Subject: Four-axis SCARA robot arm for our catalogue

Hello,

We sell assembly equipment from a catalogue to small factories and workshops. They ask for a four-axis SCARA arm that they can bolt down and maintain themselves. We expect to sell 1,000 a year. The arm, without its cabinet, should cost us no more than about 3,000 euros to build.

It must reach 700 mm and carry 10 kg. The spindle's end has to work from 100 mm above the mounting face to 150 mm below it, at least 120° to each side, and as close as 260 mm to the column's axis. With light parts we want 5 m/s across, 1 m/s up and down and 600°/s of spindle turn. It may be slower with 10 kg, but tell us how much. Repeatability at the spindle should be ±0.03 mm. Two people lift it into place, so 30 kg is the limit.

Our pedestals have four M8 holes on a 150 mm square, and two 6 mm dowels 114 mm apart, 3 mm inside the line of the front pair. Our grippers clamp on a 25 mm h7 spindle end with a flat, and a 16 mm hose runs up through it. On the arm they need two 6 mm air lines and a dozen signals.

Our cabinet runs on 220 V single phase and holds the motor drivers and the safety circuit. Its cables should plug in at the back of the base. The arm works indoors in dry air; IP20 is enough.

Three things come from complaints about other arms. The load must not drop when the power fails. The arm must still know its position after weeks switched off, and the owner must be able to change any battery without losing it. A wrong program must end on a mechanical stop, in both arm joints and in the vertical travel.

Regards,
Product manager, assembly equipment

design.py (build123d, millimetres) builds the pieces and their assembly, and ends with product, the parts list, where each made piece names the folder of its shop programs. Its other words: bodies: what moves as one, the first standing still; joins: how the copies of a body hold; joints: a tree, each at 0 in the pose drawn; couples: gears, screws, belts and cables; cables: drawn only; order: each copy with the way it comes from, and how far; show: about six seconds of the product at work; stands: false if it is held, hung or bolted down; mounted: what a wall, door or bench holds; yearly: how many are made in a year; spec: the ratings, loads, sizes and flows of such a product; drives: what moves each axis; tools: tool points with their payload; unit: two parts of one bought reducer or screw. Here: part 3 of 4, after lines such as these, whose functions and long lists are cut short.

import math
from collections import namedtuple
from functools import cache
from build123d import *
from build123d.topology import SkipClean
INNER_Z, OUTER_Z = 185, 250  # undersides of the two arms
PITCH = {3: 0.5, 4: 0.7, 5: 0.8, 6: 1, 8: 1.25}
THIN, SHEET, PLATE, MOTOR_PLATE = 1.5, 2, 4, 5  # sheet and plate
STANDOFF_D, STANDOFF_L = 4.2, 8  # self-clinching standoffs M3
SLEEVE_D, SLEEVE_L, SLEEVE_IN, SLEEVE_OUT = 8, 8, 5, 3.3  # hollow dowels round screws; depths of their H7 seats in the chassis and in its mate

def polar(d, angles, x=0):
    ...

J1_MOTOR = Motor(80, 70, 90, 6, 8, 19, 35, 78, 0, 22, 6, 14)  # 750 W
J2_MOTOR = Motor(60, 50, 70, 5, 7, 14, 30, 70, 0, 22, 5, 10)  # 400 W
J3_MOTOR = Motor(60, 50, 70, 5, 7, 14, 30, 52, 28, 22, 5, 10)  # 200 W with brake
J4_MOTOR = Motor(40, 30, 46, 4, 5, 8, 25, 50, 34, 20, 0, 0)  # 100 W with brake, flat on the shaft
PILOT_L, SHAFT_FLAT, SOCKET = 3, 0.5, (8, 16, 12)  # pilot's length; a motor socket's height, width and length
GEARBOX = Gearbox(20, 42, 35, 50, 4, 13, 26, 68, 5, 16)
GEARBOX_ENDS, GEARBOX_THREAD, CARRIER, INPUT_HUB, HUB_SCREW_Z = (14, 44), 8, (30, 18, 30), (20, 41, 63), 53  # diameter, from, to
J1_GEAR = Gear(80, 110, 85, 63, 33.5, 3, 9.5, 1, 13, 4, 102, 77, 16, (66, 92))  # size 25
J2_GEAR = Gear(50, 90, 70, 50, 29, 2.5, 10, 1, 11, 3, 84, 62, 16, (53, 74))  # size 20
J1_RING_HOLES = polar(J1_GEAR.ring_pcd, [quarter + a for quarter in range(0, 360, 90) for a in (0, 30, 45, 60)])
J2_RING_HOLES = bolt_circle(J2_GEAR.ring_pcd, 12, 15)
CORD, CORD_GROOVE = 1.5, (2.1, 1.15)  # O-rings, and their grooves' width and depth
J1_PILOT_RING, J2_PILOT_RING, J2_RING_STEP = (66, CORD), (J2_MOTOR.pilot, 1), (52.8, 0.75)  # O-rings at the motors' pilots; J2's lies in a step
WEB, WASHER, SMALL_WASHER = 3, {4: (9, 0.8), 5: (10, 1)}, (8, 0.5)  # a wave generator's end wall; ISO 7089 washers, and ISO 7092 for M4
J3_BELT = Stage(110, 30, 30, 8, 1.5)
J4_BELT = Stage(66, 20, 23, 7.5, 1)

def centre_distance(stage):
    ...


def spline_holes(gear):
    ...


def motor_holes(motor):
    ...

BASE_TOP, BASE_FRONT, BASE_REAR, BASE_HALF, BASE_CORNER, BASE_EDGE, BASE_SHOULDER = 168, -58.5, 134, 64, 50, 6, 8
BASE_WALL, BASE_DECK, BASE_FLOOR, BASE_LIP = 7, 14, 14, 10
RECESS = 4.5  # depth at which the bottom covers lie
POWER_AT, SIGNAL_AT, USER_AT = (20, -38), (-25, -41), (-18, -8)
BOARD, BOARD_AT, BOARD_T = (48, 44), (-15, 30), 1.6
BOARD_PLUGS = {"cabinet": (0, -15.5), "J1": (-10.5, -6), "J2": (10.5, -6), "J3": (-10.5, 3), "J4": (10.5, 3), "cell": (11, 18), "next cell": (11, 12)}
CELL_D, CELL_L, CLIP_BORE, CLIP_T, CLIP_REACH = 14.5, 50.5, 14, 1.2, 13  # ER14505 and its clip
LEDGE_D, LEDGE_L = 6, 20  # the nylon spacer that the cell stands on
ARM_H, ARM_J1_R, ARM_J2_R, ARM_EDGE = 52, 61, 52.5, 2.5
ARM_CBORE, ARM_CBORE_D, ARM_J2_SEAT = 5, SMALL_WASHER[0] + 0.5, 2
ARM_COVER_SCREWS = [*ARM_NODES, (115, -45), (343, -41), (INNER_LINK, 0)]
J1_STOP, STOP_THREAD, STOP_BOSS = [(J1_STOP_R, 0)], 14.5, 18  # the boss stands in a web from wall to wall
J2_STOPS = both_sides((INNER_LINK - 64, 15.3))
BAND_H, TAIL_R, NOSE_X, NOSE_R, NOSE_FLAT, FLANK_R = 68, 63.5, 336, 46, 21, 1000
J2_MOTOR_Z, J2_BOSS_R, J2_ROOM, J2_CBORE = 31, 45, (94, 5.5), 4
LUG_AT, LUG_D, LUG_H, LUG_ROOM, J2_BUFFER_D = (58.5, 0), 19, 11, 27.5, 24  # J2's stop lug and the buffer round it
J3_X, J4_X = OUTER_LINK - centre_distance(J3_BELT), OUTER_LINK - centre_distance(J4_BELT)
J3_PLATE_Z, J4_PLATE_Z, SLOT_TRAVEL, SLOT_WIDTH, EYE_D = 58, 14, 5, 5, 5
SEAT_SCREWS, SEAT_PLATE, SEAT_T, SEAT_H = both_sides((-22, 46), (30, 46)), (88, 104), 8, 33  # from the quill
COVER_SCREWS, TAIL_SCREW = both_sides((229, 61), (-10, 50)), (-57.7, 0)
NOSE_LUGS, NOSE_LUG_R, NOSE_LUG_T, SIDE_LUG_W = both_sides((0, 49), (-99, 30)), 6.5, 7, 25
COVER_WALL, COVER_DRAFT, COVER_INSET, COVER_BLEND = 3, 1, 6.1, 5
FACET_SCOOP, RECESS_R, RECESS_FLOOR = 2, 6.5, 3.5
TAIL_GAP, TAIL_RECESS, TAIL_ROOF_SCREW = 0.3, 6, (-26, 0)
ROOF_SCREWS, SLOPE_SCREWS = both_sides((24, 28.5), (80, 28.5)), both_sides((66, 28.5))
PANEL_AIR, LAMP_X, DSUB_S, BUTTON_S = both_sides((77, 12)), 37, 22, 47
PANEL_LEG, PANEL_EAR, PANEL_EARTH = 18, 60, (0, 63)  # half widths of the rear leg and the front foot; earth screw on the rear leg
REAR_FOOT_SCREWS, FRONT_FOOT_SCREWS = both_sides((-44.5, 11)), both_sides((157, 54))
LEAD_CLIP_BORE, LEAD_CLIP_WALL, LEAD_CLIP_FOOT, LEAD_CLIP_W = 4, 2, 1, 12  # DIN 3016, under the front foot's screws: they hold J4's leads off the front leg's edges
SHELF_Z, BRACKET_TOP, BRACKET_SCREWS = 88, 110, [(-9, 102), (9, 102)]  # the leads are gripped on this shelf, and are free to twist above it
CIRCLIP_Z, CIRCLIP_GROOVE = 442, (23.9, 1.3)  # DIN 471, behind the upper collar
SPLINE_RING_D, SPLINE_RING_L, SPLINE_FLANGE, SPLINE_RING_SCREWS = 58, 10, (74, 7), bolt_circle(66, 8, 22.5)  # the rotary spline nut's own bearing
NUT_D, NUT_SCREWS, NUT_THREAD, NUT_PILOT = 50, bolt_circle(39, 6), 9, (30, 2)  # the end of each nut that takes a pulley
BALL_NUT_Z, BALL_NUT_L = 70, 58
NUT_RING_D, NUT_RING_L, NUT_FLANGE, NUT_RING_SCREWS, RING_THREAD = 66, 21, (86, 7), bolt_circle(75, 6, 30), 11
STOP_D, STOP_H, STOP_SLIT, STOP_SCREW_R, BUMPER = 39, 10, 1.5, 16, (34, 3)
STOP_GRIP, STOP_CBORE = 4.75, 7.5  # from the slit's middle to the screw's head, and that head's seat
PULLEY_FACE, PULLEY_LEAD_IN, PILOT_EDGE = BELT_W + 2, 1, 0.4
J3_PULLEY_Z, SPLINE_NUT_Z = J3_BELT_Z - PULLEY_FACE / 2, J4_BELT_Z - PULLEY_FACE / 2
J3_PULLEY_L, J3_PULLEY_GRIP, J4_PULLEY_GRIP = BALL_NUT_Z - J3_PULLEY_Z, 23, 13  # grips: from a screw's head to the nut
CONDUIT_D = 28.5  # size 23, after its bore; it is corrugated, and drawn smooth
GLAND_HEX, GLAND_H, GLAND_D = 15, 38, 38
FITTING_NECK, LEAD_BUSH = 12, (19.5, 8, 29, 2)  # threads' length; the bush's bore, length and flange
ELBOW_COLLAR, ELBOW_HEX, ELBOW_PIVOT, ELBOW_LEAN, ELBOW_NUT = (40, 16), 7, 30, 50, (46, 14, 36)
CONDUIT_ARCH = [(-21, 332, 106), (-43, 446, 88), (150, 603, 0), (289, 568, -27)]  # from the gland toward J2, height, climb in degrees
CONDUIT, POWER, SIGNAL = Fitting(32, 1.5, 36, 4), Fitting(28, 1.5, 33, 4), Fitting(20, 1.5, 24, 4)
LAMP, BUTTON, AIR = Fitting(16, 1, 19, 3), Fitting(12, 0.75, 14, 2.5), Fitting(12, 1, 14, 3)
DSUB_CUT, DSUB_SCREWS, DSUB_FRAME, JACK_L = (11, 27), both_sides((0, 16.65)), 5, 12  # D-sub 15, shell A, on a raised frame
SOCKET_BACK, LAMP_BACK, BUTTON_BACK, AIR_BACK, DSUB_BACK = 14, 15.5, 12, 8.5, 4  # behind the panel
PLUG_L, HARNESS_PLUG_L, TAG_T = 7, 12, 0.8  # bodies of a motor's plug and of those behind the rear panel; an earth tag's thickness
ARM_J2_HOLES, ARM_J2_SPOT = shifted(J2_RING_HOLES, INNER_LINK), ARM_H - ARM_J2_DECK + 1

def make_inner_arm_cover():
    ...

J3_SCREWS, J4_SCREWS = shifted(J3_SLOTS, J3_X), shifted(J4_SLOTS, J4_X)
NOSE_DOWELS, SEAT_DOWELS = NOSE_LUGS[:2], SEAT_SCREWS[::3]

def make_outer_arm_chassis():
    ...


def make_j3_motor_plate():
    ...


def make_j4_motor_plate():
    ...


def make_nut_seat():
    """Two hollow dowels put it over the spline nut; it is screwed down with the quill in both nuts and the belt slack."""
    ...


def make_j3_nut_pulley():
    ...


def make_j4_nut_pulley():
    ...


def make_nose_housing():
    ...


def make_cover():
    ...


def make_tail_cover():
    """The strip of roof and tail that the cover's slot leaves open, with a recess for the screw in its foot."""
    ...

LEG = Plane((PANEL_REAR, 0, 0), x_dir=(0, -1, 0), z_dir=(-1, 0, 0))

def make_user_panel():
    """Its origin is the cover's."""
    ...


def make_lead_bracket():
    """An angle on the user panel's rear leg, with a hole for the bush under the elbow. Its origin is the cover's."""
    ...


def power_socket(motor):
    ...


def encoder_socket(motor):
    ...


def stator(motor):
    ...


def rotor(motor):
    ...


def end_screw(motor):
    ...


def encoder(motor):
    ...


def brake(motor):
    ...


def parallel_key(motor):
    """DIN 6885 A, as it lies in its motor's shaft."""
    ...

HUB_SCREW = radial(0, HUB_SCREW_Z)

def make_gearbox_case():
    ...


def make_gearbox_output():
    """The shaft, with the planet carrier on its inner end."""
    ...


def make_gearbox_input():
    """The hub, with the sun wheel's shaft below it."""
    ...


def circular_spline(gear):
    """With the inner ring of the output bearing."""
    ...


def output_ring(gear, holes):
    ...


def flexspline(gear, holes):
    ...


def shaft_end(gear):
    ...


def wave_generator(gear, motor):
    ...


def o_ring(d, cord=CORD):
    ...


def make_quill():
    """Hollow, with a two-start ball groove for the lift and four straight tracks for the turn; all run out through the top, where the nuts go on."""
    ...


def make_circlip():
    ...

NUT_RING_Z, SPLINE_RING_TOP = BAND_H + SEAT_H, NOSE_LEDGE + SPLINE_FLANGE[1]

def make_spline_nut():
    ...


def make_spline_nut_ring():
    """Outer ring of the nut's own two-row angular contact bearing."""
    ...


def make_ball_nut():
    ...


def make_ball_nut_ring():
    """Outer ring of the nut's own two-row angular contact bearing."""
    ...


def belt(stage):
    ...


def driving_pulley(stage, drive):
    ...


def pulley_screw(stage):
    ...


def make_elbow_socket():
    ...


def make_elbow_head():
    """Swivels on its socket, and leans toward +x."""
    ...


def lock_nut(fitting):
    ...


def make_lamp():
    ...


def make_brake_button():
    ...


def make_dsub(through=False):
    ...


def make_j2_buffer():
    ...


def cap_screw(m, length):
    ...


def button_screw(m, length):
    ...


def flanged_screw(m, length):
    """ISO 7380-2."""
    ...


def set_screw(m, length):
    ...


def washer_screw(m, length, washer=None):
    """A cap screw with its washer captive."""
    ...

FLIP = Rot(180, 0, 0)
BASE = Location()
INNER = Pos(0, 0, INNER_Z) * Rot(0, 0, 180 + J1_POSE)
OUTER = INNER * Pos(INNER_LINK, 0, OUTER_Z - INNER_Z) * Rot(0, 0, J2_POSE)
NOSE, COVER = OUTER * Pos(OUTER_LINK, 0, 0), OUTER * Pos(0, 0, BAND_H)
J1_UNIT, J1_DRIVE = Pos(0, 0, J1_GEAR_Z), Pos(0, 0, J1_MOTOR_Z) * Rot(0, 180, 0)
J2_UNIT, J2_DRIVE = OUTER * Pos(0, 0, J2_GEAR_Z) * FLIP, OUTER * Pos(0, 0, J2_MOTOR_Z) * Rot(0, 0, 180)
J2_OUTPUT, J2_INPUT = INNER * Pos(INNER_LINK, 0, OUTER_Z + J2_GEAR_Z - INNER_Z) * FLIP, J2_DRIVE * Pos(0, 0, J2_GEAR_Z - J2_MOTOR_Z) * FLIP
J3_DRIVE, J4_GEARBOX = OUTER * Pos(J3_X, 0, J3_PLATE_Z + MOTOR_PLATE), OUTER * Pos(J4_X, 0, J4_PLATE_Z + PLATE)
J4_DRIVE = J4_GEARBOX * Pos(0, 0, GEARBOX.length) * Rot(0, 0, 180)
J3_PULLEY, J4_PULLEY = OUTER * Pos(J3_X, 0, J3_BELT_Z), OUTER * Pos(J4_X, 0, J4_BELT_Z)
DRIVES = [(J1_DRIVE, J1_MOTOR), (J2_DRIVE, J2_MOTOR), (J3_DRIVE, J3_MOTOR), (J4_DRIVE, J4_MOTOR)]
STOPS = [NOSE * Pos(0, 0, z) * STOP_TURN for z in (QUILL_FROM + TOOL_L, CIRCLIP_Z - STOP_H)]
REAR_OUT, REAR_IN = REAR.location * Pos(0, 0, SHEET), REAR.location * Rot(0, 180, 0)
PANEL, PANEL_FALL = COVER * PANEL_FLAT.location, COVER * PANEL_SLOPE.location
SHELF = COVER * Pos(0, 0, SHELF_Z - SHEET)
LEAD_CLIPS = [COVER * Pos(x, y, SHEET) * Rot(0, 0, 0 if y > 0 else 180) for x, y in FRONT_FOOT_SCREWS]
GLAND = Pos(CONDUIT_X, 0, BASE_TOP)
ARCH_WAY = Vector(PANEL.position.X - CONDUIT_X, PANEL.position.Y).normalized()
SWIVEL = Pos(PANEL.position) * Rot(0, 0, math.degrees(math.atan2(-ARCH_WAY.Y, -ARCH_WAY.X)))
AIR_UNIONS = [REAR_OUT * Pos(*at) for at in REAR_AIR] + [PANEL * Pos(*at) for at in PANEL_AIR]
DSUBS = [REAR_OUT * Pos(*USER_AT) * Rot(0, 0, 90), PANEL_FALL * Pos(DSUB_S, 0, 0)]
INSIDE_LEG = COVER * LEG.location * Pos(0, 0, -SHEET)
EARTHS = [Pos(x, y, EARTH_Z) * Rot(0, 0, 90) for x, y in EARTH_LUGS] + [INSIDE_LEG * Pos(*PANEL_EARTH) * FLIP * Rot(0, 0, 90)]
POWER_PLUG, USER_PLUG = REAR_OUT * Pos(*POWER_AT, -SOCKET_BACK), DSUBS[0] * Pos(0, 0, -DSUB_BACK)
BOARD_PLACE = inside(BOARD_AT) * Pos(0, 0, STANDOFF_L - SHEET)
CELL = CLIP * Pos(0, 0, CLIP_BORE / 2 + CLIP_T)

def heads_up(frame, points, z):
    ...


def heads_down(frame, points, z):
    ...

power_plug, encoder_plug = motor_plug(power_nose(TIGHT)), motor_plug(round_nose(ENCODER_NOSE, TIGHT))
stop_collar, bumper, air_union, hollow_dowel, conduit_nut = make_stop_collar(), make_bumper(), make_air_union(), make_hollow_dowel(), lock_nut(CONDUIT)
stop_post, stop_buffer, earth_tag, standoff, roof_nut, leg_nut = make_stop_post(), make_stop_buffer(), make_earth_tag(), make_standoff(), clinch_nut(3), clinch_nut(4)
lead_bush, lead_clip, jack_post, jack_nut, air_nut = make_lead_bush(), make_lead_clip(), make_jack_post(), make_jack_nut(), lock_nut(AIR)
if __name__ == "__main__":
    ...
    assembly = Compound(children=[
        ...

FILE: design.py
        *[p * washer_screw(4, 35, SMALL_WASHER) for p in heads_up(INNER, J1_RING_HOLES, ARM_H - ARM_CBORE)],  # J1 arm screw
        INNER * Pos(0, 0, RECESS - THIN) * make_inner_arm_cover(),  # Inner arm cover-1
        *[p * button_screw(4, 8) for p in heads_down(INNER, ARM_COVER_SCREWS, RECESS - THIN)],  # Arm cover screw
        *[p * cap_screw(8, 12) for p in heads_down(INNER, J1_STOP, 0) + heads_up(INNER, J2_STOPS, ARM_H)],  # Stop screw
        J2_OUTPUT * output_ring(J2_GEAR, J2_RING_HOLES),  # J2 output bearing ring-1
        J2_OUTPUT * flexspline(J2_GEAR, J2_RING_HOLES),  # J2 flexspline-1
        J2_OUTPUT * Pos(0, 0, J2_GEAR.length - CORD_GROOVE[1] / 2) * o_ring(J2_GEAR.seals[1]),  # J2 brim O-ring-1
        *[p * cap_screw(3, 20) for p in heads_down(INNER, ARM_J2_HOLES, ARM_J2_SPOT)],  # J2 arm screw
        OUTER * make_outer_arm_chassis(),  # Outer arm chassis-1
        OUTER * Pos(*LUG_AT) * make_j2_buffer(),  # J2 buffer-1
        J2_UNIT * circular_spline(J2_GEAR),  # J2 circular spline-1
        J2_UNIT * Pos(0, 0, CORD_GROOVE[1] / 2) * o_ring(J2_GEAR.seals[0]),  # J2 spline O-ring-1
        *[p * cap_screw(3, 20) for p in heads_up(OUTER, spline_holes(J2_GEAR), J2_MOTOR_Z - J2_CBORE)],  # J2 spline screw
        J2_DRIVE * Pos(0, 0, -J2_RING_STEP[1] / 2) * o_ring(*J2_PILOT_RING),  # J2 pilot O-ring-1
        J2_DRIVE * stator(J2_MOTOR),  # J2 stator-1
        J2_DRIVE * rotor(J2_MOTOR),  # J2 rotor-1
        J2_DRIVE * encoder(J2_MOTOR),  # J2 encoder-1
        *[p * cap_screw(5, 16) for p in heads_up(J2_DRIVE, motor_holes(J2_MOTOR), J2_MOTOR.flange)],  # J2 motor screw
        *[p * parallel_key(J2_MOTOR) for p in (J2_DRIVE, J3_DRIVE)],  # Shaft key
        J2_INPUT * wave_generator(J2_GEAR, J2_MOTOR),  # J2 wave generator-1
        J2_UNIT * Pos(0, 0, shaft_end(J2_GEAR) + WEB) * washer_screw(4, 12),  # J2 generator screw-1
        NOSE * make_nose_housing(),  # Nose housing-1
        *[p * cap_screw(4, 20) for p in heads_down(NOSE, NOSE_LUGS, -NOSE_LUG_T)],  # Nose housing screw
        *[p * hollow_dowel for p in heads_up(NOSE, NOSE_DOWELS, -SLEEVE_OUT) + heads_up(NOSE, SEAT_DOWELS, BAND_H - SLEEVE_IN)],  # Hollow dowel
        NOSE * make_spline_nut_ring(),  # Spline nut bearing ring-1
        NOSE * make_spline_nut(),  # Spline nut-1
        *[p * cap_screw(3, 10) for p in heads_up(NOSE, SPLINE_RING_SCREWS, SPLINE_RING_TOP - 3)],  # Spline nut screw
        NOSE * Pos(0, 0, SPLINE_NUT_Z + PULLEY_FACE) * FLIP * make_j4_nut_pulley(),  # J4 nut pulley-1
        *[p * cap_screw(4, 20) for p in heads_up(NOSE, NUT_SCREWS, SPLINE_NUT_Z + J4_PULLEY_GRIP)],  # J4 pulley screw
        OUTER * Pos(J4_X, 0, J4_PLATE_Z) * make_j4_motor_plate(),  # J4 motor plate-1
        J4_GEARBOX * make_gearbox_case(),  # J4 gearbox case-1
        J4_GEARBOX * make_gearbox_output(),  # J4 gearbox output shaft-1
        J4_GEARBOX * make_gearbox_input(),  # J4 gearbox input hub-1
        J4_GEARBOX * parallel_key(GEARBOX),  # Gearbox key-1
        *[p * cap_screw(4, 10) for p in heads_down(J4_GEARBOX, motor_holes(GEARBOX), -PLATE)],  # Gearbox screw
        J4_GEARBOX * HUB_SCREW.location * Pos(0, 0, J4_MOTOR.shaft / 2 - SHAFT_FLAT + 6) * set_screw(4, 6),  # Hub set screw-1
        J4_DRIVE * stator(J4_MOTOR),  # J4 stator-1
        J4_DRIVE * Rot(0, 0, 180) * rotor(J4_MOTOR),  # J4 rotor-1
        J4_DRIVE * brake(J4_MOTOR),  # J4 brake-1
        J4_DRIVE * encoder(J4_MOTOR),  # J4 encoder-1
        *[p * cap_screw(4, 10) for p in heads_up(J4_DRIVE, motor_holes(J4_MOTOR), J4_MOTOR.flange)],  # J4 motor screw
        J4_PULLEY * driving_pulley(J4_BELT, GEARBOX),  # J4 gearbox pulley-1
        J4_PULLEY * belt(J4_BELT),  # J4 belt-1
        OUTER * Pos(J3_X, 0, J3_PLATE_Z) * make_j3_motor_plate(),  # J3 motor plate-1
        J3_DRIVE * stator(J3_MOTOR),  # J3 stator-1
        J3_DRIVE * rotor(J3_MOTOR),  # J3 rotor-1
        J3_DRIVE * brake(J3_MOTOR),  # J3 brake-1
        J3_DRIVE * encoder(J3_MOTOR),  # J3 encoder-1
        *[p * cap_screw(5, 12) for p in heads_up(J3_DRIVE, motor_holes(J3_MOTOR), J3_MOTOR.flange)],  # J3 motor screw
        J3_PULLEY * driving_pulley(J3_BELT, J3_MOTOR),  # J3 motor pulley-1
        J3_PULLEY * belt(J3_BELT),  # J3 belt-1
        J3_PULLEY * pulley_screw(J3_BELT).location * Pos(0, 0, J3_MOTOR.shaft / 2 + 6) * set_screw(4, 6),  # Motor pulley set screw-1
        J4_PULLEY * pulley_screw(J4_BELT).location * Pos(0, 0, GEARBOX.shaft / 2 + 6) * set_screw(4, 6),  # Motor pulley set screw-2
        *[p * washer_screw(4, 12) for p in heads_up(OUTER, J3_SCREWS, J3_PLATE_Z + MOTOR_PLATE) + heads_up(OUTER, J4_SCREWS, J4_PLATE_Z + PLATE)],  # Motor plate screw
        NOSE * Pos(0, 0, BAND_H) * make_nut_seat(),  # Nut seat-1
        *[p * cap_screw(5, 25) for p in heads_up(NOSE, SEAT_SCREWS, BAND_H + SEAT_T)],  # Nut seat screw
        NOSE * make_ball_nut_ring(),  # Ball nut bearing ring-1
        NOSE * make_ball_nut(),  # Ball nut-1
        *[p * cap_screw(5, 16) for p in heads_up(NOSE, NUT_RING_SCREWS, NUT_RING_Z + NUT_FLANGE[1])],  # Ball nut screw
        NOSE * Pos(0, 0, J3_PULLEY_Z) * make_j3_nut_pulley(),  # J3 nut pulley-1
        *[p * cap_screw(4, 30) for p in heads_down(NOSE, NUT_SCREWS, BALL_NUT_Z - J3_PULLEY_GRIP)],  # Nut pulley screw
        NOSE * make_quill(),  # Quill-1
        *[p * stop_collar for p in STOPS],  # Stop collar
        *[p * Pos(STOP_SCREW_R, STOP_GRIP, STOP_H / 2) * Rot(-90, 0, 0) * cap_screw(4, 12) for p in STOPS],  # Collar screw
        *[p * bumper for p in (STOPS[0] * Pos(0, 0, STOP_H), STOPS[1] * Pos(0, 0, -BUMPER[1]))],  # Bumper
        NOSE * Pos(0, 0, CIRCLIP_Z) * make_circlip(),  # Quill circlip-1
        *[place * power_socket(motor).location * power_plug for place, motor in DRIVES],  # Motor plug
        *[place * encoder_socket(motor).location * encoder_plug for place, motor in DRIVES],  # Encoder plug
        COVER * make_user_panel(),  # User panel-1
        *[p * lead_clip for p in LEAD_CLIPS],  # Lead clip
        *[p * cap_screw(5, 10) for p in heads_up(OUTER, REAR_FOOT_SCREWS, J2_MOTOR_Z + SHEET) + heads_up(COVER, FRONT_FOOT_SCREWS, SHEET + LEAD_CLIP_FOOT)],  # User panel screw
        *[p * roof_nut for p in heads_down(PANEL, [TAIL_ROOF_SCREW] + ROOF_SCREWS, -SHEET) + heads_down(PANEL_FALL, SLOPE_SCREWS, -SHEET)],  # Roof nut
        COVER * LEG.location * Pos(*PANEL_EARTH) * leg_nut,  # Earth nut-1
        *[p * leg_nut for p in heads_up(COVER * LEG.location, BRACKET_SCREWS, 0)],  # Bracket nut
        COVER * make_lead_bracket(),  # Lead bracket-1
        *[p * button_screw(4, 8) for p in heads_down(INSIDE_LEG, BRACKET_SCREWS, -SHEET)],  # Bracket screw
        PANEL * Pos(LAMP_X, 0, 0) * make_lamp(),  # Lamp-1
        PANEL * Pos(LAMP_X, 0, -SHEET) * lock_nut(LAMP),  # Lamp nut-1
        PANEL_FALL * Pos(BUTTON_S, 0, 0) * make_brake_button(),  # Brake release button-1
        PANEL_FALL * Pos(BUTTON_S, 0, -SHEET) * lock_nut(BUTTON),  # Button nut-1
        *[p * air_union for p in AIR_UNIONS],  # Air union
        *[p * Pos(0, 0, -SHEET) * air_nut for p in AIR_UNIONS],  # Air union nut
        DSUBS[1] * make_dsub(),  # User socket-1
        *[p * jack_post for place in DSUBS for p in heads_up(place, DSUB_SCREWS, DSUB_FRAME)],  # Jack post
        *[p * jack_nut for place in DSUBS for p in heads_down(place, DSUB_SCREWS, -SHEET)],  # Jack post nut
        COVER * make_cover(),  # Cover-1
        COVER * make_tail_cover(),  # Tail cover-1
        *[p * washer_screw(4, 12, SMALL_WASHER) for p in heads_up(COVER, [TAIL_SCREW] + COVER_SCREWS, RECESS_FLOOR)],  # Cover screw
        *[p * flanged_screw(3, 8) for p in heads_up(PANEL, [TAIL_ROOF_SCREW] + ROOF_SCREWS, COVER_WALL) + heads_up(PANEL_FALL, SLOPE_SCREWS, COVER_WALL)],  # Roof screw
        PANEL * make_elbow_socket(),  # Elbow socket-1
        SWIVEL * make_elbow_head(),  # Elbow head-1
        *[p * lead_bush for p in (GLAND * Pos(0, 0, -FITTING_NECK), SHELF)],  # Lead bush
    ])


# ================================================================ leads
def spot(frame, x=0, y=0, z=0):
    return (frame * Pos(x, y, z)).position


def run(body, corners, r):
    """Points and directions along straight runs that meet in bends of radius r."""
    corners = [Vector(c) for c in corners]
    ways = [(b - a).normalized() for a, b in zip(corners, corners[1:])]
    points = [(corners[0], ways[0])]
    for corner, before, after in zip(corners[1:], ways, ways[1:]):
        reach = r * math.tan(math.radians(before.get_angle(after)) / 2)
        points += [(corner - before * reach, before), (corner + after * reach, after)]
    points.append((corners[-1], ways[-1]))
    return [(body, p, way) for k, (p, way) in enumerate(points) if k == 0 or (p - points[k - 1][0]).length > 2]


def climbing(degrees):
    return ARCH_WAY * math.cos(math.radians(degrees)) + Vector(0, 0, math.sin(math.radians(degrees)))


ELBOW_IN, ACROSS_ARCH = climbing(ELBOW_LEAN - 90), Vector(0, 0, 1).cross(ARCH_WAY)
# The conduit hangs free between its two fittings; the points of its arch ride on the base and the inner arm
ARCH = [("base", spot(GLAND, z=GLAND_HEX + 2), climbing(90)),
        *[("base" if k < 2 else "inner arm", spot(GLAND, z=z - BASE_TOP) + ARCH_WAY * s, climbing(a)) for k, (s, z, a) in enumerate(CONDUIT_ARCH)],
        ("elbow", spot(SWIVEL, z=ELBOW_PIVOT) - ELBOW_IN * (ELBOW_NUT[1] + 4), ELBOW_IN)]
TRUNK = [("base", spot(GLAND, z=-BASE_DECK), climbing(90)), *ARCH, ("outer arm", spot(PANEL, z=ELBOW_COLLAR[1] - 2), climbing(-90)),
         ("outer arm", spot(SHELF, z=-LEAD_BUSH[3]), climbing(-90))]

def strand(d, angle):
    """A lead's own place in the bundle, from the base's deck to the underside of the lead bracket; None is the middle."""
    a, b = (0, 0) if angle is None else polar(LEAD_BUSH[0] - d, [angle])[0]
    return [(body, p + ACROSS_ARCH * a + way.cross(ACROSS_ARCH) * b, way) for body, p, way in TRUNK]


def cable(d, points, finish="black rubber"):
    return {"d": d, "finish": finish, "through": [[body, [round(v, 2) for v in p], [round(v, 3) for v in way]] for body, p, way in points]}


def local(d, body, corners, finish="black rubber"):
    return cable(d, run(body, corners, BEND * d), finish)


def lead(d, in_base, aside, rise, angle, drop, in_arm, finish="black rubber"):
    """By its corners in the base, in a loop by y = aside at the height rise, through the conduit, down to the height drop in the outer arm, and by its corners there."""
    middle = strand(d, angle)
    first, last = middle[0][1], middle[-1][1]
    below = run("base", [*in_base, (in_base[-1].X, aside, rise), (first.X, first.Y, rise), first], BEND * d)
    above = run("outer arm", [last, (last.X, last.Y, OUTER_Z + drop), *[spot(OUTER, *c) for c in in_arm]], BEND * d)
    return cable(d, below[:-1] + middle + above[1:], finish)


def ahead(start, reach):
    """A terminal behind the rear panel, and the corner straight ahead of it."""
    return [start, start - Vector(reach, 0, 0)]


def power_pin(du, dv, reach):
    return ahead(spot(POWER_PLUG, du, dv, -HARNESS_PLUG_L), reach)


def board_plug(name, reach):
    return ahead(spot(BOARD_PLACE, *BOARD_PLUGS[name], BOARD_T + 1), reach)


def into_plug(axis, on, side, out):
    """From a corner beside a motor's plug into its side, in the coordinates of the link that carries it."""
    drive, motor = DRIVES[axis - 1]
    x, _, z = spot((OUTER.inverse() if axis > 1 else BASE) * drive * on(motor).location, z=PLUG_L / 2)
    return [(x, side * out, z), (x, side * SOCKET[1] / 2, z)]


def loop_to_j1(start, on, side, out, height):
    """From behind the rear panel, in a loop at this height, into one of J1's plugs."""
    beside, plug = into_plug(1, on, side, out)
    return [*start, (start[-1].X, side * out, height), (*beside[:2], height), beside, plug]


def clipped_to_j4(on, side, down, near=None):
    """Down from the corner given, along the arm through a lead clip, and up into one of J4's plugs; one in the cover's hump is reached from nearer by."""
    out, z = abs(FRONT_FOOT_SCREWS[0][1]) - CLIP_REACH, BAND_H + SHEET + LEAD_CLIP_WALL + LEAD_CLIP_BORE / 2
    beside, plug = into_plug(4, on, side, near or out)
    inward = [(beside[0], side * out, z + 30), (*beside[:2], z + 80)] if near else []
    return [down, (*down[:2], z), (30, down[1], z), (60, side * out, z), (beside[0], side * out, z), *inward, beside, plug]


def under(place, back, reach):
    """Up to a terminal under the user panel, in the outer arm's coordinates."""
    return [tuple(spot(OUTER.inverse() * place, z=-depth)) for depth in (back + reach, back)]


def tag_end(k, reach):
    return [spot(EARTHS[k], 0, y, 2.25) for y in (16, 16 + reach)]


def air_line(rear, reach, aside, rise, angle, top, side):
    """Between two unions, round one side of J3's motor."""
    return lead(6, ahead(spot(AIR_UNIONS[rear], z=-AIR_BACK), reach), aside, rise, angle, 132, [(77, 52 * side, 129), (77, 52 * side, 169.5), *under(AIR_UNIONS[top], AIR_BACK, 20)], AIR_TUBE)


BEND = 3.3  # least bend radius, in diameters
MOTOR_LEAD, ENCODER_LEAD, EARTH_WIRE, AIR_TUBE = "orange rubber", "green rubber", "#b9c400 rubber", "blue plastic"

# Supplies. The four drivers, the fuses, the brake output and the two-channel stop (PL d) are in the cabinet.
# A stop is of category 1: the drivers brake the axes, and then they and the brakes' 24 V are cut. A driver without power shorts its motor's windings through resistors,
# so no axis coasts, and the quill sinks slowly when the brakes are released.
#   310 V link, 3 phases a motor, on 12 pins of the power socket (13 A a pin), each lead with an earth core to its motor's case:
#     J1 4.4 A rated, 13 A peak, 4 x 0.75 mm2; J2 2.5, 7.6 A, 4 x 0.5; J3 1.6, 4.8 A, 6 x 0.34; J4 0.9, 2.8 A, 4 x 0.34 and 2 x 0.14
#   24 V 0.8 A, on 6 pins: the brakes of J3 and J4 (0.3 A each, together on two pins, by two cores of each motor's lead), the release button that asks for both, and the lamp (20 mA)
#   earth, on the last pin: to the first lug of the base casting, 1.5 mm2. The second takes the earth cores of J2 to J4 and the third J1's, which leave their leads
#     at the plug, and the fourth the user panel's wire. The rear panel lies bare on the base's milled face.
#   5 V 0.6 A and four serial pairs, by the signal socket and the encoder board's 1.1 A fuse: one absolute encoder on each motor
#   3.6 V 0.2 mA, from the back-up cell through the board's resistor and diode: the encoders' turn counters while the cabinet is off.
#     A new cell is plugged into the board's second socket before the old one is pulled.
#   user lines: 15 cores of 0.14 mm2 and 1 A, and two 6 mm air tubes at 6 bar
# The conduit's leads are fine-stranded ETFE cores in braid, without a jacket. They fill 41% of it and lie loose between the two bushes, so J2's turn twists 0.9 m of them.
# In the base each lead lies in a loop, so the rear panel comes 100 back with everything plugged in, for fitting and for a change of the cell
CABLES = [
    cable(CONDUIT_D, ARCH, "#262626 plastic"),
    local(5, "base", loop_to_j1(power_pin(9, 1, 29), power_socket, 1, 53, 124), MOTOR_LEAD),
    lead(4, power_pin(8, 6, 22), 51, 94, 252, 138.5, [(5, 35, 138.5), (5, 35, 92), *into_plug(2, power_socket, 1, 35)], MOTOR_LEAD),
    lead(4.5, power_pin(2, 1, 31), 33, 138, 286, 137, [(20, 36, 137), (20, 36, 106), *into_plug(3, power_socket, 1, 36)], MOTOR_LEAD),
    lead(4, power_pin(3, 8, 26), 18, 87, 219, 138.5, clipped_to_j4(power_socket, 1, (-8, 34, 138.5)), MOTOR_LEAD),
    local(5, "base", [*ahead(spot(REAR_OUT, *SIGNAL_AT, -SOCKET_BACK), 32), *board_plug("cabinet", 32)[::-1]], ENCODER_LEAD),
    local(4, "base", loop_to_j1(board_plug("J1", 47), encoder_socket, -1, 30, 28), ENCODER_LEAD),
    lead(4, board_plug("J2", 57), -16, 134, 101, 138.5, [(5, -35, 138.5), *into_plug(2, encoder_socket, -1, 38)], ENCODER_LEAD),
    lead(4, board_plug("J3", 63), -32, 138, 70, 138.5, [(24, -30, 138.5), *into_plug(3, encoder_socket, -1, 36)], ENCODER_LEAD),
    lead(4, board_plug("J4", 51), 3, 132, 132, 138.5, clipped_to_j4(encoder_socket, -1, (-8, -35, 138.5), 25), ENCODER_LEAD),
    local(2, "base", [spot(CELL, 0, CELL_L / 2), spot(CELL, 0, CELL_L / 2 + 9), spot(CELL, 35, CELL_L / 2 + 9, 25), *board_plug("cell", 31)[::-1]], "red rubber"),
    lead(5, ahead(spot(USER_PLUG, z=-HARNESS_PLUG_L), 30), 57, 134, None, 133, [(26, 0, 133), (53, 0, 172), *under(DSUBS[1], DSUB_BACK, 16.5)], "grey rubber"),
    air_line(0, 72, -10, 134, 27.5, 3, -1), air_line(1, 60, 22, 130, 332.5, 2, 1),
    lead(2.5, power_pin(-9, 5, 19), -8, 79, 193, 143.5, [(-20, 24, 143.5), (-20, 24, 172), *under(PANEL * Pos(LAMP_X, 0), LAMP_BACK, 10)]),
    lead(2.5, power_pin(0, 5, 15), -24, 124, 157, 143.5, [(-20, -25, 143.5), (-20, -25, 180), (110, -26, 180), (131, -26, 163), *under(PANEL_FALL * Pos(BUTTON_S, 0), BUTTON_BACK, 10)]),
    local(2.5, "base", [*power_pin(-6, -5, 52), *tag_end(0, 48)[::-1]], EARTH_WIRE),
    local(2.5, "base", [*power_pin(-1, -10, 49), *tag_end(1, 45)[::-1]], EARTH_WIRE),
    local(2, "base", [*power_pin(3, -9, 53), *tag_end(2, 49)[::-1]], EARTH_WIRE),
    lead(2.5, tag_end(3, 17), -48, 84, 175, 131, [(-11, 27, 131), *[tuple(spot(OUTER.inverse(), *p)) for p in tag_end(4, 11)[::-1]]], EARTH_WIRE),
]

# ================================================================ product
WHITE, TEAL, BRIGHT, BLACK = "#f2f2f2 paint", "#22a7b0 paint", "bright steel", "black plastic"
CAST, SHEET_STEEL, BAR = "aluminium A356", "steel DC01", "aluminium 6061-T6"


def made(name, material, finish, **more):
    return {name: {"folder": name.lower().replace(" ", "_"), "material": material, "finish": finish, **more}}


def bought(name, material, finish, grams, threads=(), **more):
    return {"bought": name, "material": material, "finish": finish, "grams": grams, **({"threads": list(threads)} if threads else {}), **more}


def thread(d, z0, z1, at=((0, 0),), pitch=None, male=False, on=Plane.XY):
    return [{"male": male, "d": d, "pitch": pitch or PITCH[d], "from": list(spot(on.location, x, y, z0)), "to": list(spot(on.location, x, y, z1))} for x, y in at]


def servo(axis, motor, name, grams):
    end = thread(end_screw(motor), -motor.shaft_l, 12 - motor.shaft_l) if motor.key else ()
    return {f"{axis} stator": bought(name, "aluminium", "black paint", grams[0]), f"{axis} rotor": bought(name, "steel", BRIGHT, grams[1], end),
            f"{axis} encoder": bought(name, "PA6-GF30", "dark red plastic", grams[2])}


def reducer(axis, gear, name, grams, ring_holes):
    top = gear.length - gear.brim
    return {f"{axis} circular spline": bought(name, "alloy steel", "grey steel", grams[0], thread(gear.screw, 0, 8, spline_holes(gear))),
            f"{axis} output bearing ring": bought(name, "bearing steel", "blackened steel", grams[1], thread(gear.screw, top, gear.ring_from, ring_holes)),
            f"{axis} flexspline": bought(name, "alloy steel", "blackened steel", grams[2]), f"{axis} wave generator": bought(name, "alloy steel", BRIGHT, grams[3])}


def fitting(piece, nut, kind, name, material, finish, grams, back):
    return {piece: bought(name, material, finish, grams, thread(kind.d, 0, -back, pitch=kind.pitch, male=True)),
            nut: bought(f"lock nut M{kind.d} x {kind.pitch}", "brass", "nickel", round(0.0085 * kind.nut * (0.866 * kind.af ** 2 - 0.785 * kind.d ** 2), 1), thread(kind.d, 0, -kind.nut, pitch=kind.pitch))}


def with_washer(m, length, grams, washer="washer", finish="blackened steel", sizes=None):
    return bought(f"socket cap screw M{m} x {length} with captive {washer}", "steel", finish, grams, thread(m, 0, (sizes or WASHER[m])[1] - length, male=True))


J3_SERVO = "AC servo motor 200 W 220 V, 60 flange, 0.64 N m, 6000 rpm, with 24 V 1.5 N m spring brake and absolute encoder"
J4_SERVO = "AC servo motor 100 W 220 V, 40 flange, 0.32 N m, 6000 rpm, with 24 V 0.3 N m spring brake and absolute encoder"
BALL_SCREW = "ball screw spline 25 x 25, hollow, two starts, with rotary ball nut and rotary spline nut"
PLANETARY = "planetary gearbox, 42 frame, two stages, 20 to 1, 14 N m, backlash 3 arcmin, keyed shaft 13"
SWIVEL_ELBOW = "swivel elbow M32 x 1.5 for corrugated conduit size 23"
# Black cap screws are class 12.9. Bright ones are class 10.9 with a zinc flake coat, which lets no hydrogen in.
# On metal, M3 is tightened to 2 N m, M4 to 4, M5 to 8, M6 to 12, M8 to 17. Those of the drives, stops and links, the user panel screws and all set screws have medium threadlocker.
# Set screws get 1.5 N m and jack posts 0.4. Screws that bear on plastic (the covers, the board, the cell's clip and ledge) go in dry: M3 to 0.2 N m, M4 to 0.4.
STANDARD = {
    "ISO7380 M4x8": ["Bottom plate screw", "Rear panel screw", "Arm cover screw", "Bracket screw"],
    "ISO7380 M3x8": ["Board screw", "Cell clip screw"], "ISO7380 M3x25": ["Cell ledge screw"], "ISO10642 M4x12": ["Conduit plate screw"],
    "ISO4762 M3x10": ["Spline nut screw"], "ISO4762 M3x20": ["J2 spline screw", "J2 arm screw"],
    "ISO4762 M4x10": ["J4 motor screw", "Gearbox screw"], "ISO4762 M4x12": ["Collar screw"], "ISO4762 M4x16": ["J1 spline screw"],
    "ISO4762 M4x20": ["Nose housing screw", "J4 pulley screw"], "ISO4762 M4x30": ["Nut pulley screw"], "ISO4762 M5x10": ["User panel screw"], "ISO4762 M5x12": ["J3 motor screw"],
    "ISO4762 M5x16": ["J1 flange screw", "J2 motor screw", "Ball nut screw"], "ISO4762 M5x25": ["Nut seat screw"], "ISO4762 M6x16": ["J1 motor screw"],
    "ISO4762 M8x12": ["Stop screw"], "ISO4762 M8x20": ["Stop post screw"], "ISO4026 M4x6": ["Hub set screw", "Motor pulley set screw"],
    f"STANDOFF M3x{STANDOFF_L}": ["Standoff"], "CLINCH M3": ["Roof nut"], "CLINCH M4": ["Earth nut", "Bracket nut"], "ISO10511 M3": ["Jack post nut"],
}
O_RINGS = {**{f"{axis} {face} O-ring": (d, CORD) for axis, gear in (("J1", J1_GEAR), ("J2", J2_GEAR)) for face, d in zip(("spline", "brim"), gear.seals)},
           "J1 pilot O-ring": J1_PILOT_RING, "J2 pilot O-ring": J2_PILOT_RING}
FLAKE_COATED = ["Bottom plate screw", "Rear panel screw", "Arm cover screw", "Conduit plate screw", "Collar screw", "Nose housing screw", "J1 flange screw", "Stop post screw", "Stop screw"]
PIECES = {
    **made("Base", CAST, WHITE), **made("Inner arm", CAST, WHITE), **made("Outer arm chassis", CAST, WHITE), **made("Nose housing", CAST, TEAL),
    **made("Cover", "PC-ABS", "#f5f5f5 plastic"), **made("Tail cover", "PC-ABS", "#f5f5f5 plastic"),
    **made("Stop post", "steel C45", "zinc steel"), **made("Bumper", "rubber NBR", "black rubber"),
    **made("Bottom plate", SHEET_STEEL, "zinc steel"), **made("Rear panel", SHEET_STEEL, WHITE), **made("Conduit plate", "mild steel S235", WHITE),
    **made("Inner arm cover", "aluminium 5052-H32", WHITE), **made("User panel", SHEET_STEEL, WHITE), **made("Lead bracket", SHEET_STEEL, "zinc steel"),
    **made("J3 motor plate", "mild steel S235", "zinc steel"), **made("J4 motor plate", "mild steel S235", "zinc steel"),
    **made("J1 flange", "steel C45", "chrome"), **made("Stop collar", "stainless steel 303", BRIGHT), **made("Encoder board", "FR4", "green plastic"),
    **made("Nut seat", BAR, "aluminium"), **made("J3 nut pulley", BAR, "aluminium"), **made("J4 nut pulley", BAR, "aluminium"),
    **servo("J1", J1_MOTOR, "AC servo motor 750 W 220 V, 80 flange, 2.4 N m, 6000 rpm, with shaft seal and absolute encoder", (1550, 600, 120)),
    **servo("J2", J2_MOTOR, "AC servo motor 400 W 220 V, 60 flange, 1.27 N m, 6000 rpm, with shaft seal and absolute encoder", (760, 290, 80)),
    **servo("J3", J3_MOTOR, J3_SERVO, (520, 220, 80)), "J3 brake": bought(J3_SERVO, "steel", "grey steel", 380),
    **servo("J4", J4_MOTOR, J4_SERVO, (270, 95, 45)), "J4 brake": bought(J4_SERVO, "steel", "grey steel", 200),
    **reducer("J1", J1_GEAR, "strain wave reducer, hat unit 25 with crossed roller bearing, 80 to 1, 82 N m", (600, 480, 110, 190), J1_RING_HOLES),
    **reducer("J2", J2_GEAR, "strain wave reducer, hat unit 20 with crossed roller bearing, 50 to 1, 33 N m", (330, 290, 60, 110), J2_RING_HOLES),
    "J4 gearbox case": bought(PLANETARY, "aluminium", "aluminium", 330, thread(4, 0, GEARBOX_THREAD, motor_holes(GEARBOX))
                              + thread(4, GEARBOX.length, GEARBOX.length - GEARBOX_THREAD, motor_holes(J4_MOTOR))),
    "J4 gearbox output shaft": bought(PLANETARY, "alloy steel", BRIGHT, 120),
    "J4 gearbox input hub": bought(PLANETARY, "alloy steel", BRIGHT, 45, thread(4, J4_MOTOR.shaft / 2, INPUT_HUB[0] / 2, on=HUB_SCREW)),
    "Quill": bought(BALL_SCREW, "bearing steel", "chrome", 965),
    "Spline nut": bought(BALL_SCREW, "bearing steel", BRIGHT, 540, thread(4, SPLINE_NUT_Z, SPLINE_NUT_Z - NUT_THREAD, NUT_SCREWS)),
    "Spline nut bearing ring": bought(BALL_SCREW, "bearing steel", "grey steel", 150),
    "Ball nut": bought(BALL_SCREW, "bearing steel", BRIGHT, 560, thread(4, BALL_NUT_Z, BALL_NUT_Z + NUT_THREAD, NUT_SCREWS)),
    "Ball nut bearing ring": bought(BALL_SCREW, "bearing steel", "grey steel", 380),
    "J3 belt": bought("timing belt round-tooth 5 mm, 15 wide, endless, 550 long, 110 teeth", "rubber", "black rubber", 30, flexible=True),
    "J4 belt": bought("timing belt round-tooth 5 mm, 15 wide, endless, 330 long, 66 teeth", "rubber", "black rubber", 18, flexible=True),
    "J3 motor pulley": bought("flanged motor pulley, 30 round teeth of 5 mm pitch, for a 15 mm belt, bore 14 with keyway", "aluminium", "aluminium", 85, thread(4, 7, 15, on=pulley_screw(J3_BELT))),
    "J4 gearbox pulley": bought("flanged pulley, 20 round teeth of 5 mm pitch, for a 15 mm belt, bore 13 with keyway", "aluminium", "aluminium", 32, thread(4, 6.5, 11.5, on=pulley_screw(J4_BELT))),
    "J1 key": bought("parallel key DIN 6885 A 6 x 6 x 14", "steel C45", BRIGHT, 4), "Shaft key": bought("parallel key DIN 6885 A 5 x 5 x 10", "steel C45", BRIGHT, 2),
    "Gearbox key": bought("parallel key DIN 6885 A 5 x 5 x 16", "steel C45", BRIGHT, 3), "Hollow dowel": bought("hollow dowel 8 h6 x 5.5 x 8", "steel", BRIGHT, 1.6),
    "Quill circlip": bought("shaft circlip DIN 471 25 x 1.2, groove 23.9 x 1.3", "spring steel", "blackened spring steel", 1.8, flexible=True),
    "Motor plug": bought("keyed servo power plug with latch, side entry, 6 pins, 400 V 13 A", "PA6-GF30", BLACK, 6),
    "Encoder plug": bought("keyed round encoder plug with latch, side entry, 7 pins, 30 V 1 A", "PA6-GF30", "grey plastic", 5),
    "Harness power plug": bought("keyed round plug with latch, 19 crimp contacts, 500 V 13 A", "PA6-GF30", BLACK, 16),
    "Harness user plug": bought("D-sub plug with latch, 15 crimp contacts, 60 V 1 A", "PA6-GF30", BLACK, 7),
    **fitting("Conduit gland", "Conduit nut", CONDUIT, "straight fitting M32 x 1.5 for corrugated conduit size 23", "PA6", BLACK, 35, FITTING_NECK),
    "Elbow socket": bought(SWIVEL_ELBOW, "PA6", BLACK, 15, thread(CONDUIT.d, 0, -FITTING_NECK, pitch=CONDUIT.pitch, male=True)), "Elbow head": bought(SWIVEL_ELBOW, "PA6", BLACK, 45),
    "Lead bush": bought("slit strain relief bush for a 25 bore, grips 19.5 to 20.5", "rubber NBR", "black rubber", 3),
    "Lead clip": bought(f"rubber-lined P-clip DIN 3016, {LEAD_CLIP_BORE} x {LEAD_CLIP_W}, for M5", "steel", "zinc steel", 3),
    **fitting("Power socket", "Power socket nut", POWER, "round feed-through panel connector M28, 19 pins, 500 V 13 A", "zinc", "nickel", 55, SOCKET_BACK),
    **fitting("Signal socket", "Signal socket nut", SIGNAL, "round panel connector M20, 12 pins, 60 V 3 A", "zinc", "nickel", 35, SOCKET_BACK),
    **fitting("Lamp", "Lamp nut", LAMP, "domed LED signal lamp 16 mm, 24 V 20 mA", "PC", "#f8f8f8 plastic", 9, LAMP_BACK),
    **fitting("Brake release button", "Button nut", BUTTON, "panel push button 12 mm, momentary, flush, 24 V 2 A", "stainless steel", BRIGHT, 8, BUTTON_BACK),
    **fitting("Air union", "Air union nut", AIR, "push-in bulkhead union for 6 mm tube", "brass", "nickel", 14, AIR_BACK),
    "User socket": bought("D-sub socket on a raised frame, 15 ways, 60 V 1 A", "steel", "nickel", 12),
    "User feed-through": bought("D-sub feed-through on a raised frame, 15 ways, 60 V 1 A", "steel", "nickel", 12),
    "Jack post": bought(f"D-sub jack post M3 x {JACK_L}", "brass", "nickel", 1.2, thread(3, 0, -JACK_L, male=True)),
    "Back-up cell": bought("lithium cell ER14505, 3.6 V 2.6 Ah, with lead and plug", "steel", "#6a3fa0 plastic", 19),
    "Stop buffer": bought("polyurethane rubber buffer cap 12.5 x 19 x 12.5, 90 Shore A", "rubber", "#f2f2f2 rubber", 2.5),
    "J2 buffer": bought("polyurethane rubber buffer sleeve 18.5 x 24 x 11, 90 Shore A", "rubber", "black rubber", 2.4),
    "Roof screw": bought("flanged button screw ISO 7380-2 M3 x 8", "steel", "zinc steel", 0.7, thread(3, 0, -8, male=True)),
    "Cell ledge": bought(f"nylon spacer {LEDGE_D} x 3.2 x {LEDGE_L}", "PA6", "white plastic", 0.5),
    "Cell clip": bought("nylon P-clip 14, for M3", "PA6", BLACK, 1, flexible=True), "Earth tag": bought("ring terminal M4, 1.5 mm2", "copper", "tin", 1),
    "J1 generator screw": with_washer(5, 12, 4.5), "J2 generator screw": with_washer(4, 12, 2.5), "Motor plate screw": with_washer(4, 12, 2.5),
    "Earth screw": with_washer(4, 8, 2, "toothed washer", "zinc steel"),
    "J1 arm screw": with_washer(4, 35, 4.5, "small washer, 10.9, zinc flake", "zinc steel", SMALL_WASHER), "Cover screw": with_washer(4, 12, 2.2, "small washer", "zinc steel", SMALL_WASHER),
    **{name: {"bought": f"ORING {d}x{cord}"} for name, (d, cord) in O_RINGS.items()},
    **{name: {"bought": size, **({"finish": "zinc steel"} if name in FLAKE_COATED else {})} for size, names in STANDARD.items() for name in names},
}


def every(name, count, first=1):
    return [f"{name}-{k}" for k in range(first, first + count)]


def one(*names):
    return [f"{name}-1" for name in names]


def motor_copies(axis):
    return one(f"{axis} stator", f"{axis} rotor", f"{axis} encoder")


def gear_copies(axis):
    return one(f"{axis} circular spline", f"{axis} output bearing ring", f"{axis} flexspline")


BODIES = {
    "base": ["Base-1"],
    "J1 rotor": one("J1 rotor", "J1 key", "J1 wave generator", "J1 generator screw"),
    "inner arm": one("Inner arm", "Inner arm cover", "J1 output bearing ring", "J1 flexspline", "J1 brim O-ring", "J2 output bearing ring", "J2 flexspline", "J2 brim O-ring")
    + every("J1 arm screw", 16) + every("J2 arm screw", 12) + every("Arm cover screw", 8) + every("Stop screw", 3),
    "outer arm": one("Outer arm chassis", "J2 buffer", "J2 circular spline", "J2 spline O-ring", "J2 pilot O-ring", "J2 stator", "J2 encoder", "Nose housing", "Spline nut bearing ring",
                     "J4 motor plate", "J4 gearbox case", "J4 stator", "J4 brake", "J4 encoder", "J4 belt", "J3 motor plate", "J3 stator", "J3 brake", "J3 encoder", "J3 belt", "Nut seat", "Ball nut bearing ring",
                     "Cover", "Tail cover", "User panel", "Earth nut", "Lead bracket", "Elbow socket", "Lamp", "Lamp nut", "Brake release button", "Button nut", "User socket")
    + every("J2 spline screw", J2_GEAR.spline_screws) + every("J2 motor screw", 4) + every("Nose housing screw", 4) + every("Hollow dowel", 4) + every("Spline nut screw", 8)
    + every("Gearbox screw", 4) + every("J4 motor screw", 2) + every("J3 motor screw", 4) + every("Motor plate screw", 8) + every("Nut seat screw", 4) + every("Ball nut screw", 6)
    + every("Motor plug", 3, 2) + every("Encoder plug", 3, 2) + every("Lead clip", 2) + every("User panel screw", 4) + every("Cover screw", 5) + every("Roof screw", 7) + every("Roof nut", 7)
    + every("Bracket nut", 2) + every("Bracket screw", 2) + every("Air union", 2, 3) + every("Air union nut", 2, 3) + every("Jack post", 2, 3) + every("Jack post nut", 2, 3)
    + ["Conduit nut-2", "Earth tag-5", "Earth screw-5", "Lead bush-2"],
    "J2 rotor": one("J2 rotor", "Shaft key", "J2 wave generator", "J2 generator screw"),
    "J3 rotor": one("J3 rotor", "J3 motor pulley", "Motor pulley set screw") + ["Shaft key-2"],
    "J3 nut": one("Ball nut", "J3 nut pulley") + every("Nut pulley screw", 6),
    "J4 rotor": one("J4 rotor", "J4 gearbox input hub", "Hub set screw"),
    "J4 output": one("J4 gearbox output shaft", "Gearbox key", "J4 gearbox pulley") + ["Motor pulley set screw-2"],
    "spline": one("Spline nut", "J4 nut pulley") + every("J4 pulley screw", 6),
    "quill": one("Quill", "Quill circlip") + every("Stop collar", 2) + every("Collar screw", 2) + every("Bumper", 2),
    "elbow": ["Elbow head-1"],
}


def joint(name, on, moves, frame, kind="hinge", **more):
    return {"name": name, "type": kind, "on": on, "moves": moves, "at": list(frame.position), "axis": [0, 0, 1], **more}


def way(frame, x=0, y=0, z=1):
    return [round(v, 4) for v in spot(frame, x, y, z) - frame.position]


ABOVE, BELOW, BEHIND, AHEAD = [0, 0, 1], [0, 0, -1], [1, 0, 0], [-1, 0, 0]


def put(copies, side=None, travel=40):
    copies = copies if isinstance(copies, list) else [copies if copies.startswith("@") or copies[-1].isdigit() else copies + "-1"]
    return {"put": copies, **({"from": side, "travel": travel} if side else {})}


def group(name, *steps):
    return {"group": name, "steps": list(steps)}


def motor_set(axis, key, drive, side):
    """Motor, key and wave generator are built on the bench, and go in and come out as one."""
    return group(f"{axis} motor", put(motor_copies(axis)), put(key, way(drive, 1, 0, 0), 10), put(f"{axis} wave generator", side), put(f"{axis} generator screw", side))


FORWARD, REARWARD = way(OUTER, 1, 0, 0), way(OUTER, -1, 0, 0)
ORDER = [
    put("Base"),
    motor_set("J1", "J1 key", J1_DRIVE, ABOVE),
    group("J1 drive", put("J1 flange"), put("J1 spline O-ring", ABOVE), put(gear_copies("J1"), ABOVE), put(every("J1 spline screw", J1_GEAR.spline_screws), BELOW),
          put("J1 pilot O-ring", BELOW), put("@J1 motor", BELOW, 60), put(every("J1 motor screw", 4), BELOW, 120)),
    put("@J1 drive", ABOVE, 130), put(every("J1 flange screw", 8), ABOVE, 60), put("J1 brim O-ring", ABOVE),
    put(every("Stop post", 2), ABOVE), put(every("Stop post screw", 2), ABOVE), put(every("Stop buffer", 2), ABOVE),
    group("inner link", put("Inner arm"), put("Stop screw-1", BELOW), put(every("Stop screw", 2, 2), ABOVE)),
    put("@inner link", ABOVE), put(every("J1 arm screw", 16), ABOVE, 50), put("J2 brim O-ring", ABOVE),
    motor_set("J2", "Shaft key", J2_DRIVE, BELOW),
    group("nose", put("Nose housing"), put(one("Spline nut", "Spline nut bearing ring"), ABOVE, 100), put(every("Spline nut screw", 8), ABOVE, 50),
          put("J4 nut pulley", ABOVE), put(every("J4 pulley screw", 6), ABOVE), put("J4 belt", ABOVE), put(every("Hollow dowel", 2), ABOVE)),
    group("J4 drive", put("J4 motor plate"), put(one("J4 gearbox case", "J4 gearbox output shaft", "J4 gearbox input hub"), ABOVE), put(every("Gearbox screw", 4), BELOW),
          put(motor_copies("J4") + one("J4 brake"), ABOVE), put(every("J4 motor screw", 2), ABOVE, 120), put("Hub set screw", FORWARD), put("Gearbox key", FORWARD, 10),
          put("J4 gearbox pulley", BELOW), put("Motor pulley set screw-2", way(J4_PULLEY * pulley_screw(J4_BELT).location))),
    # J3's belt goes over the motor pulley's flange by its wide end, and then along
    group("J3 drive", put("J3 motor plate"), put(motor_copies("J3") + one("J3 brake"), ABOVE), put(every("J3 motor screw", 4), ABOVE, 120), put("Shaft key-2", FORWARD),
          put("J3 motor pulley", BELOW), put("Motor pulley set screw-1", way(J3_PULLEY * pulley_screw(J3_BELT).location)),
          {"put": ["J3 belt-1"], "path": [[(centre_distance(J3_BELT) - 2) * v for v in REARWARD], [0, 0, -40]]}),
    group("screw nut", put("Nut seat"), put(one("Ball nut", "Ball nut bearing ring"), ABOVE, 60), put(every("Ball nut screw", 6), ABOVE, 50), put("J3 nut pulley", BELOW, 50), put(every("Nut pulley screw", 6), BELOW, 50)),
    group("shaft", put("Quill"), put("Bumper-1", BELOW, 50), put("Stop collar-1", BELOW, 50), put("Collar screw-1", way(STOPS[0], 0, 1, 0))),
    group("outer link", put("Outer arm chassis"), put("J2 buffer", BELOW), put("J2 spline O-ring", BELOW), put(gear_copies("J2"), BELOW), put(every("J2 spline screw", J2_GEAR.spline_screws), ABOVE, 70),
          put("J2 pilot O-ring", ABOVE, 50), put("@J2 motor", ABOVE, 90), put(every("J2 motor screw", 4), ABOVE, 110), put("@nose", BELOW, 50), put(every("Nose housing screw", 4), BELOW, 100),
          # J4's pulley comes down inside its belt, and is drawn back into it. J3's plate lies loose at the front of its slots while the nut's pulley enters its belt.
          {"put": ["@J4 drive"], "path": [[24 * v for v in FORWARD], [0, 0, 90]]}, put("@J3 drive", ABOVE, 100), put(every("Hollow dowel", 2, 3), ABOVE), put("@screw nut", ABOVE, 80),
          # The quill goes up through both nuts, grooved end first. Only then is the seat screwed down, and J3's belt drawn to 60 N a strand and J4's to 140.
          put("@shaft", BELOW, 560), put(every("Nut seat screw", 4), ABOVE, 70), put(every("Motor plate screw", 8), ABOVE, 150),
          put("Bumper-2", ABOVE), put("Stop collar-2", ABOVE), put("Quill circlip", ABOVE, 10), put("Collar screw-2", way(STOPS[1], 0, 1, 0))),
    put("@outer link", ABOVE), put(every("J2 arm screw", 12), BELOW, 70), put("Inner arm cover", BELOW), put(every("Arm cover screw", 8), BELOW),
    # The harness is built on the bench, from the user panel through the conduit to the conduit plate. Its plugs are crimped on after threading, and it is fitted and changed as one.
    group("top panel", put("User panel"), put(every("Roof nut", 5), BELOW, 10), put(every("Roof nut", 2, 6), way(PANEL_FALL, z=-1), 10), put(one("Earth nut") + every("Bracket nut", 2), REARWARD, 10),
          put(one("Elbow socket", "Elbow head"), ABOVE), put("Conduit nut-2", BELOW, 20), put("Lead bracket", FORWARD, 20), put(every("Bracket screw", 2), FORWARD, 20), put("Lead bush-2", BELOW, 20),
          put("Earth tag-5", FORWARD, 20), put("Earth screw-5", FORWARD, 20),
          put(every("Air union", 2, 3), ABOVE), put(every("Air union nut", 2, 3), BELOW), put("Lamp", ABOVE), put("Lamp nut", BELOW),
          put("Brake release button", way(PANEL_FALL)), put("Button nut", way(PANEL_FALL, z=-1)),
          put("User socket", way(PANEL_FALL)), put(every("Jack post", 2, 3), way(PANEL_FALL)), put(every("Jack post nut", 2, 3), way(PANEL_FALL, z=-1))),
    group("gland", put("Conduit plate"), put("Conduit gland", ABOVE), put("Conduit nut-1", BELOW), put("Lead bush-1", BELOW)),
    *[{"put": [f"{name}-{k + 1}"], "path": [[5.5 * v for v in way(place * on(motor).location)], [0, 0, 110] if k else [110, 0, 0]]}
      for k, (place, motor) in enumerate(DRIVES) for name, on in (("Motor plug", power_socket), ("Encoder plug", encoder_socket))],
    put("@top panel", ABOVE, 160), put(every("Lead clip", 2), ABOVE), put(every("User panel screw", 4), ABOVE, 180),
    put(every("Earth tag", 4), ABOVE, 10), put(every("Earth screw", 4), ABOVE, 170), put("@gland", ABOVE), put(every("Conduit plate screw", 4), ABOVE),
    put("Tail cover", REARWARD, 60), put("Roof screw-1", ABOVE), put("Cover screw-1", ABOVE, 150),
    # The cover comes down with the elbow's head turned to the tail, as it stands when the arm is stretched
    put("Cover", ABOVE, 400), put(every("Cover screw", 4, 2), ABOVE, 150), put(every("Roof screw", 4, 2), ABOVE), put(every("Roof screw", 2, 6), way(PANEL_FALL)),
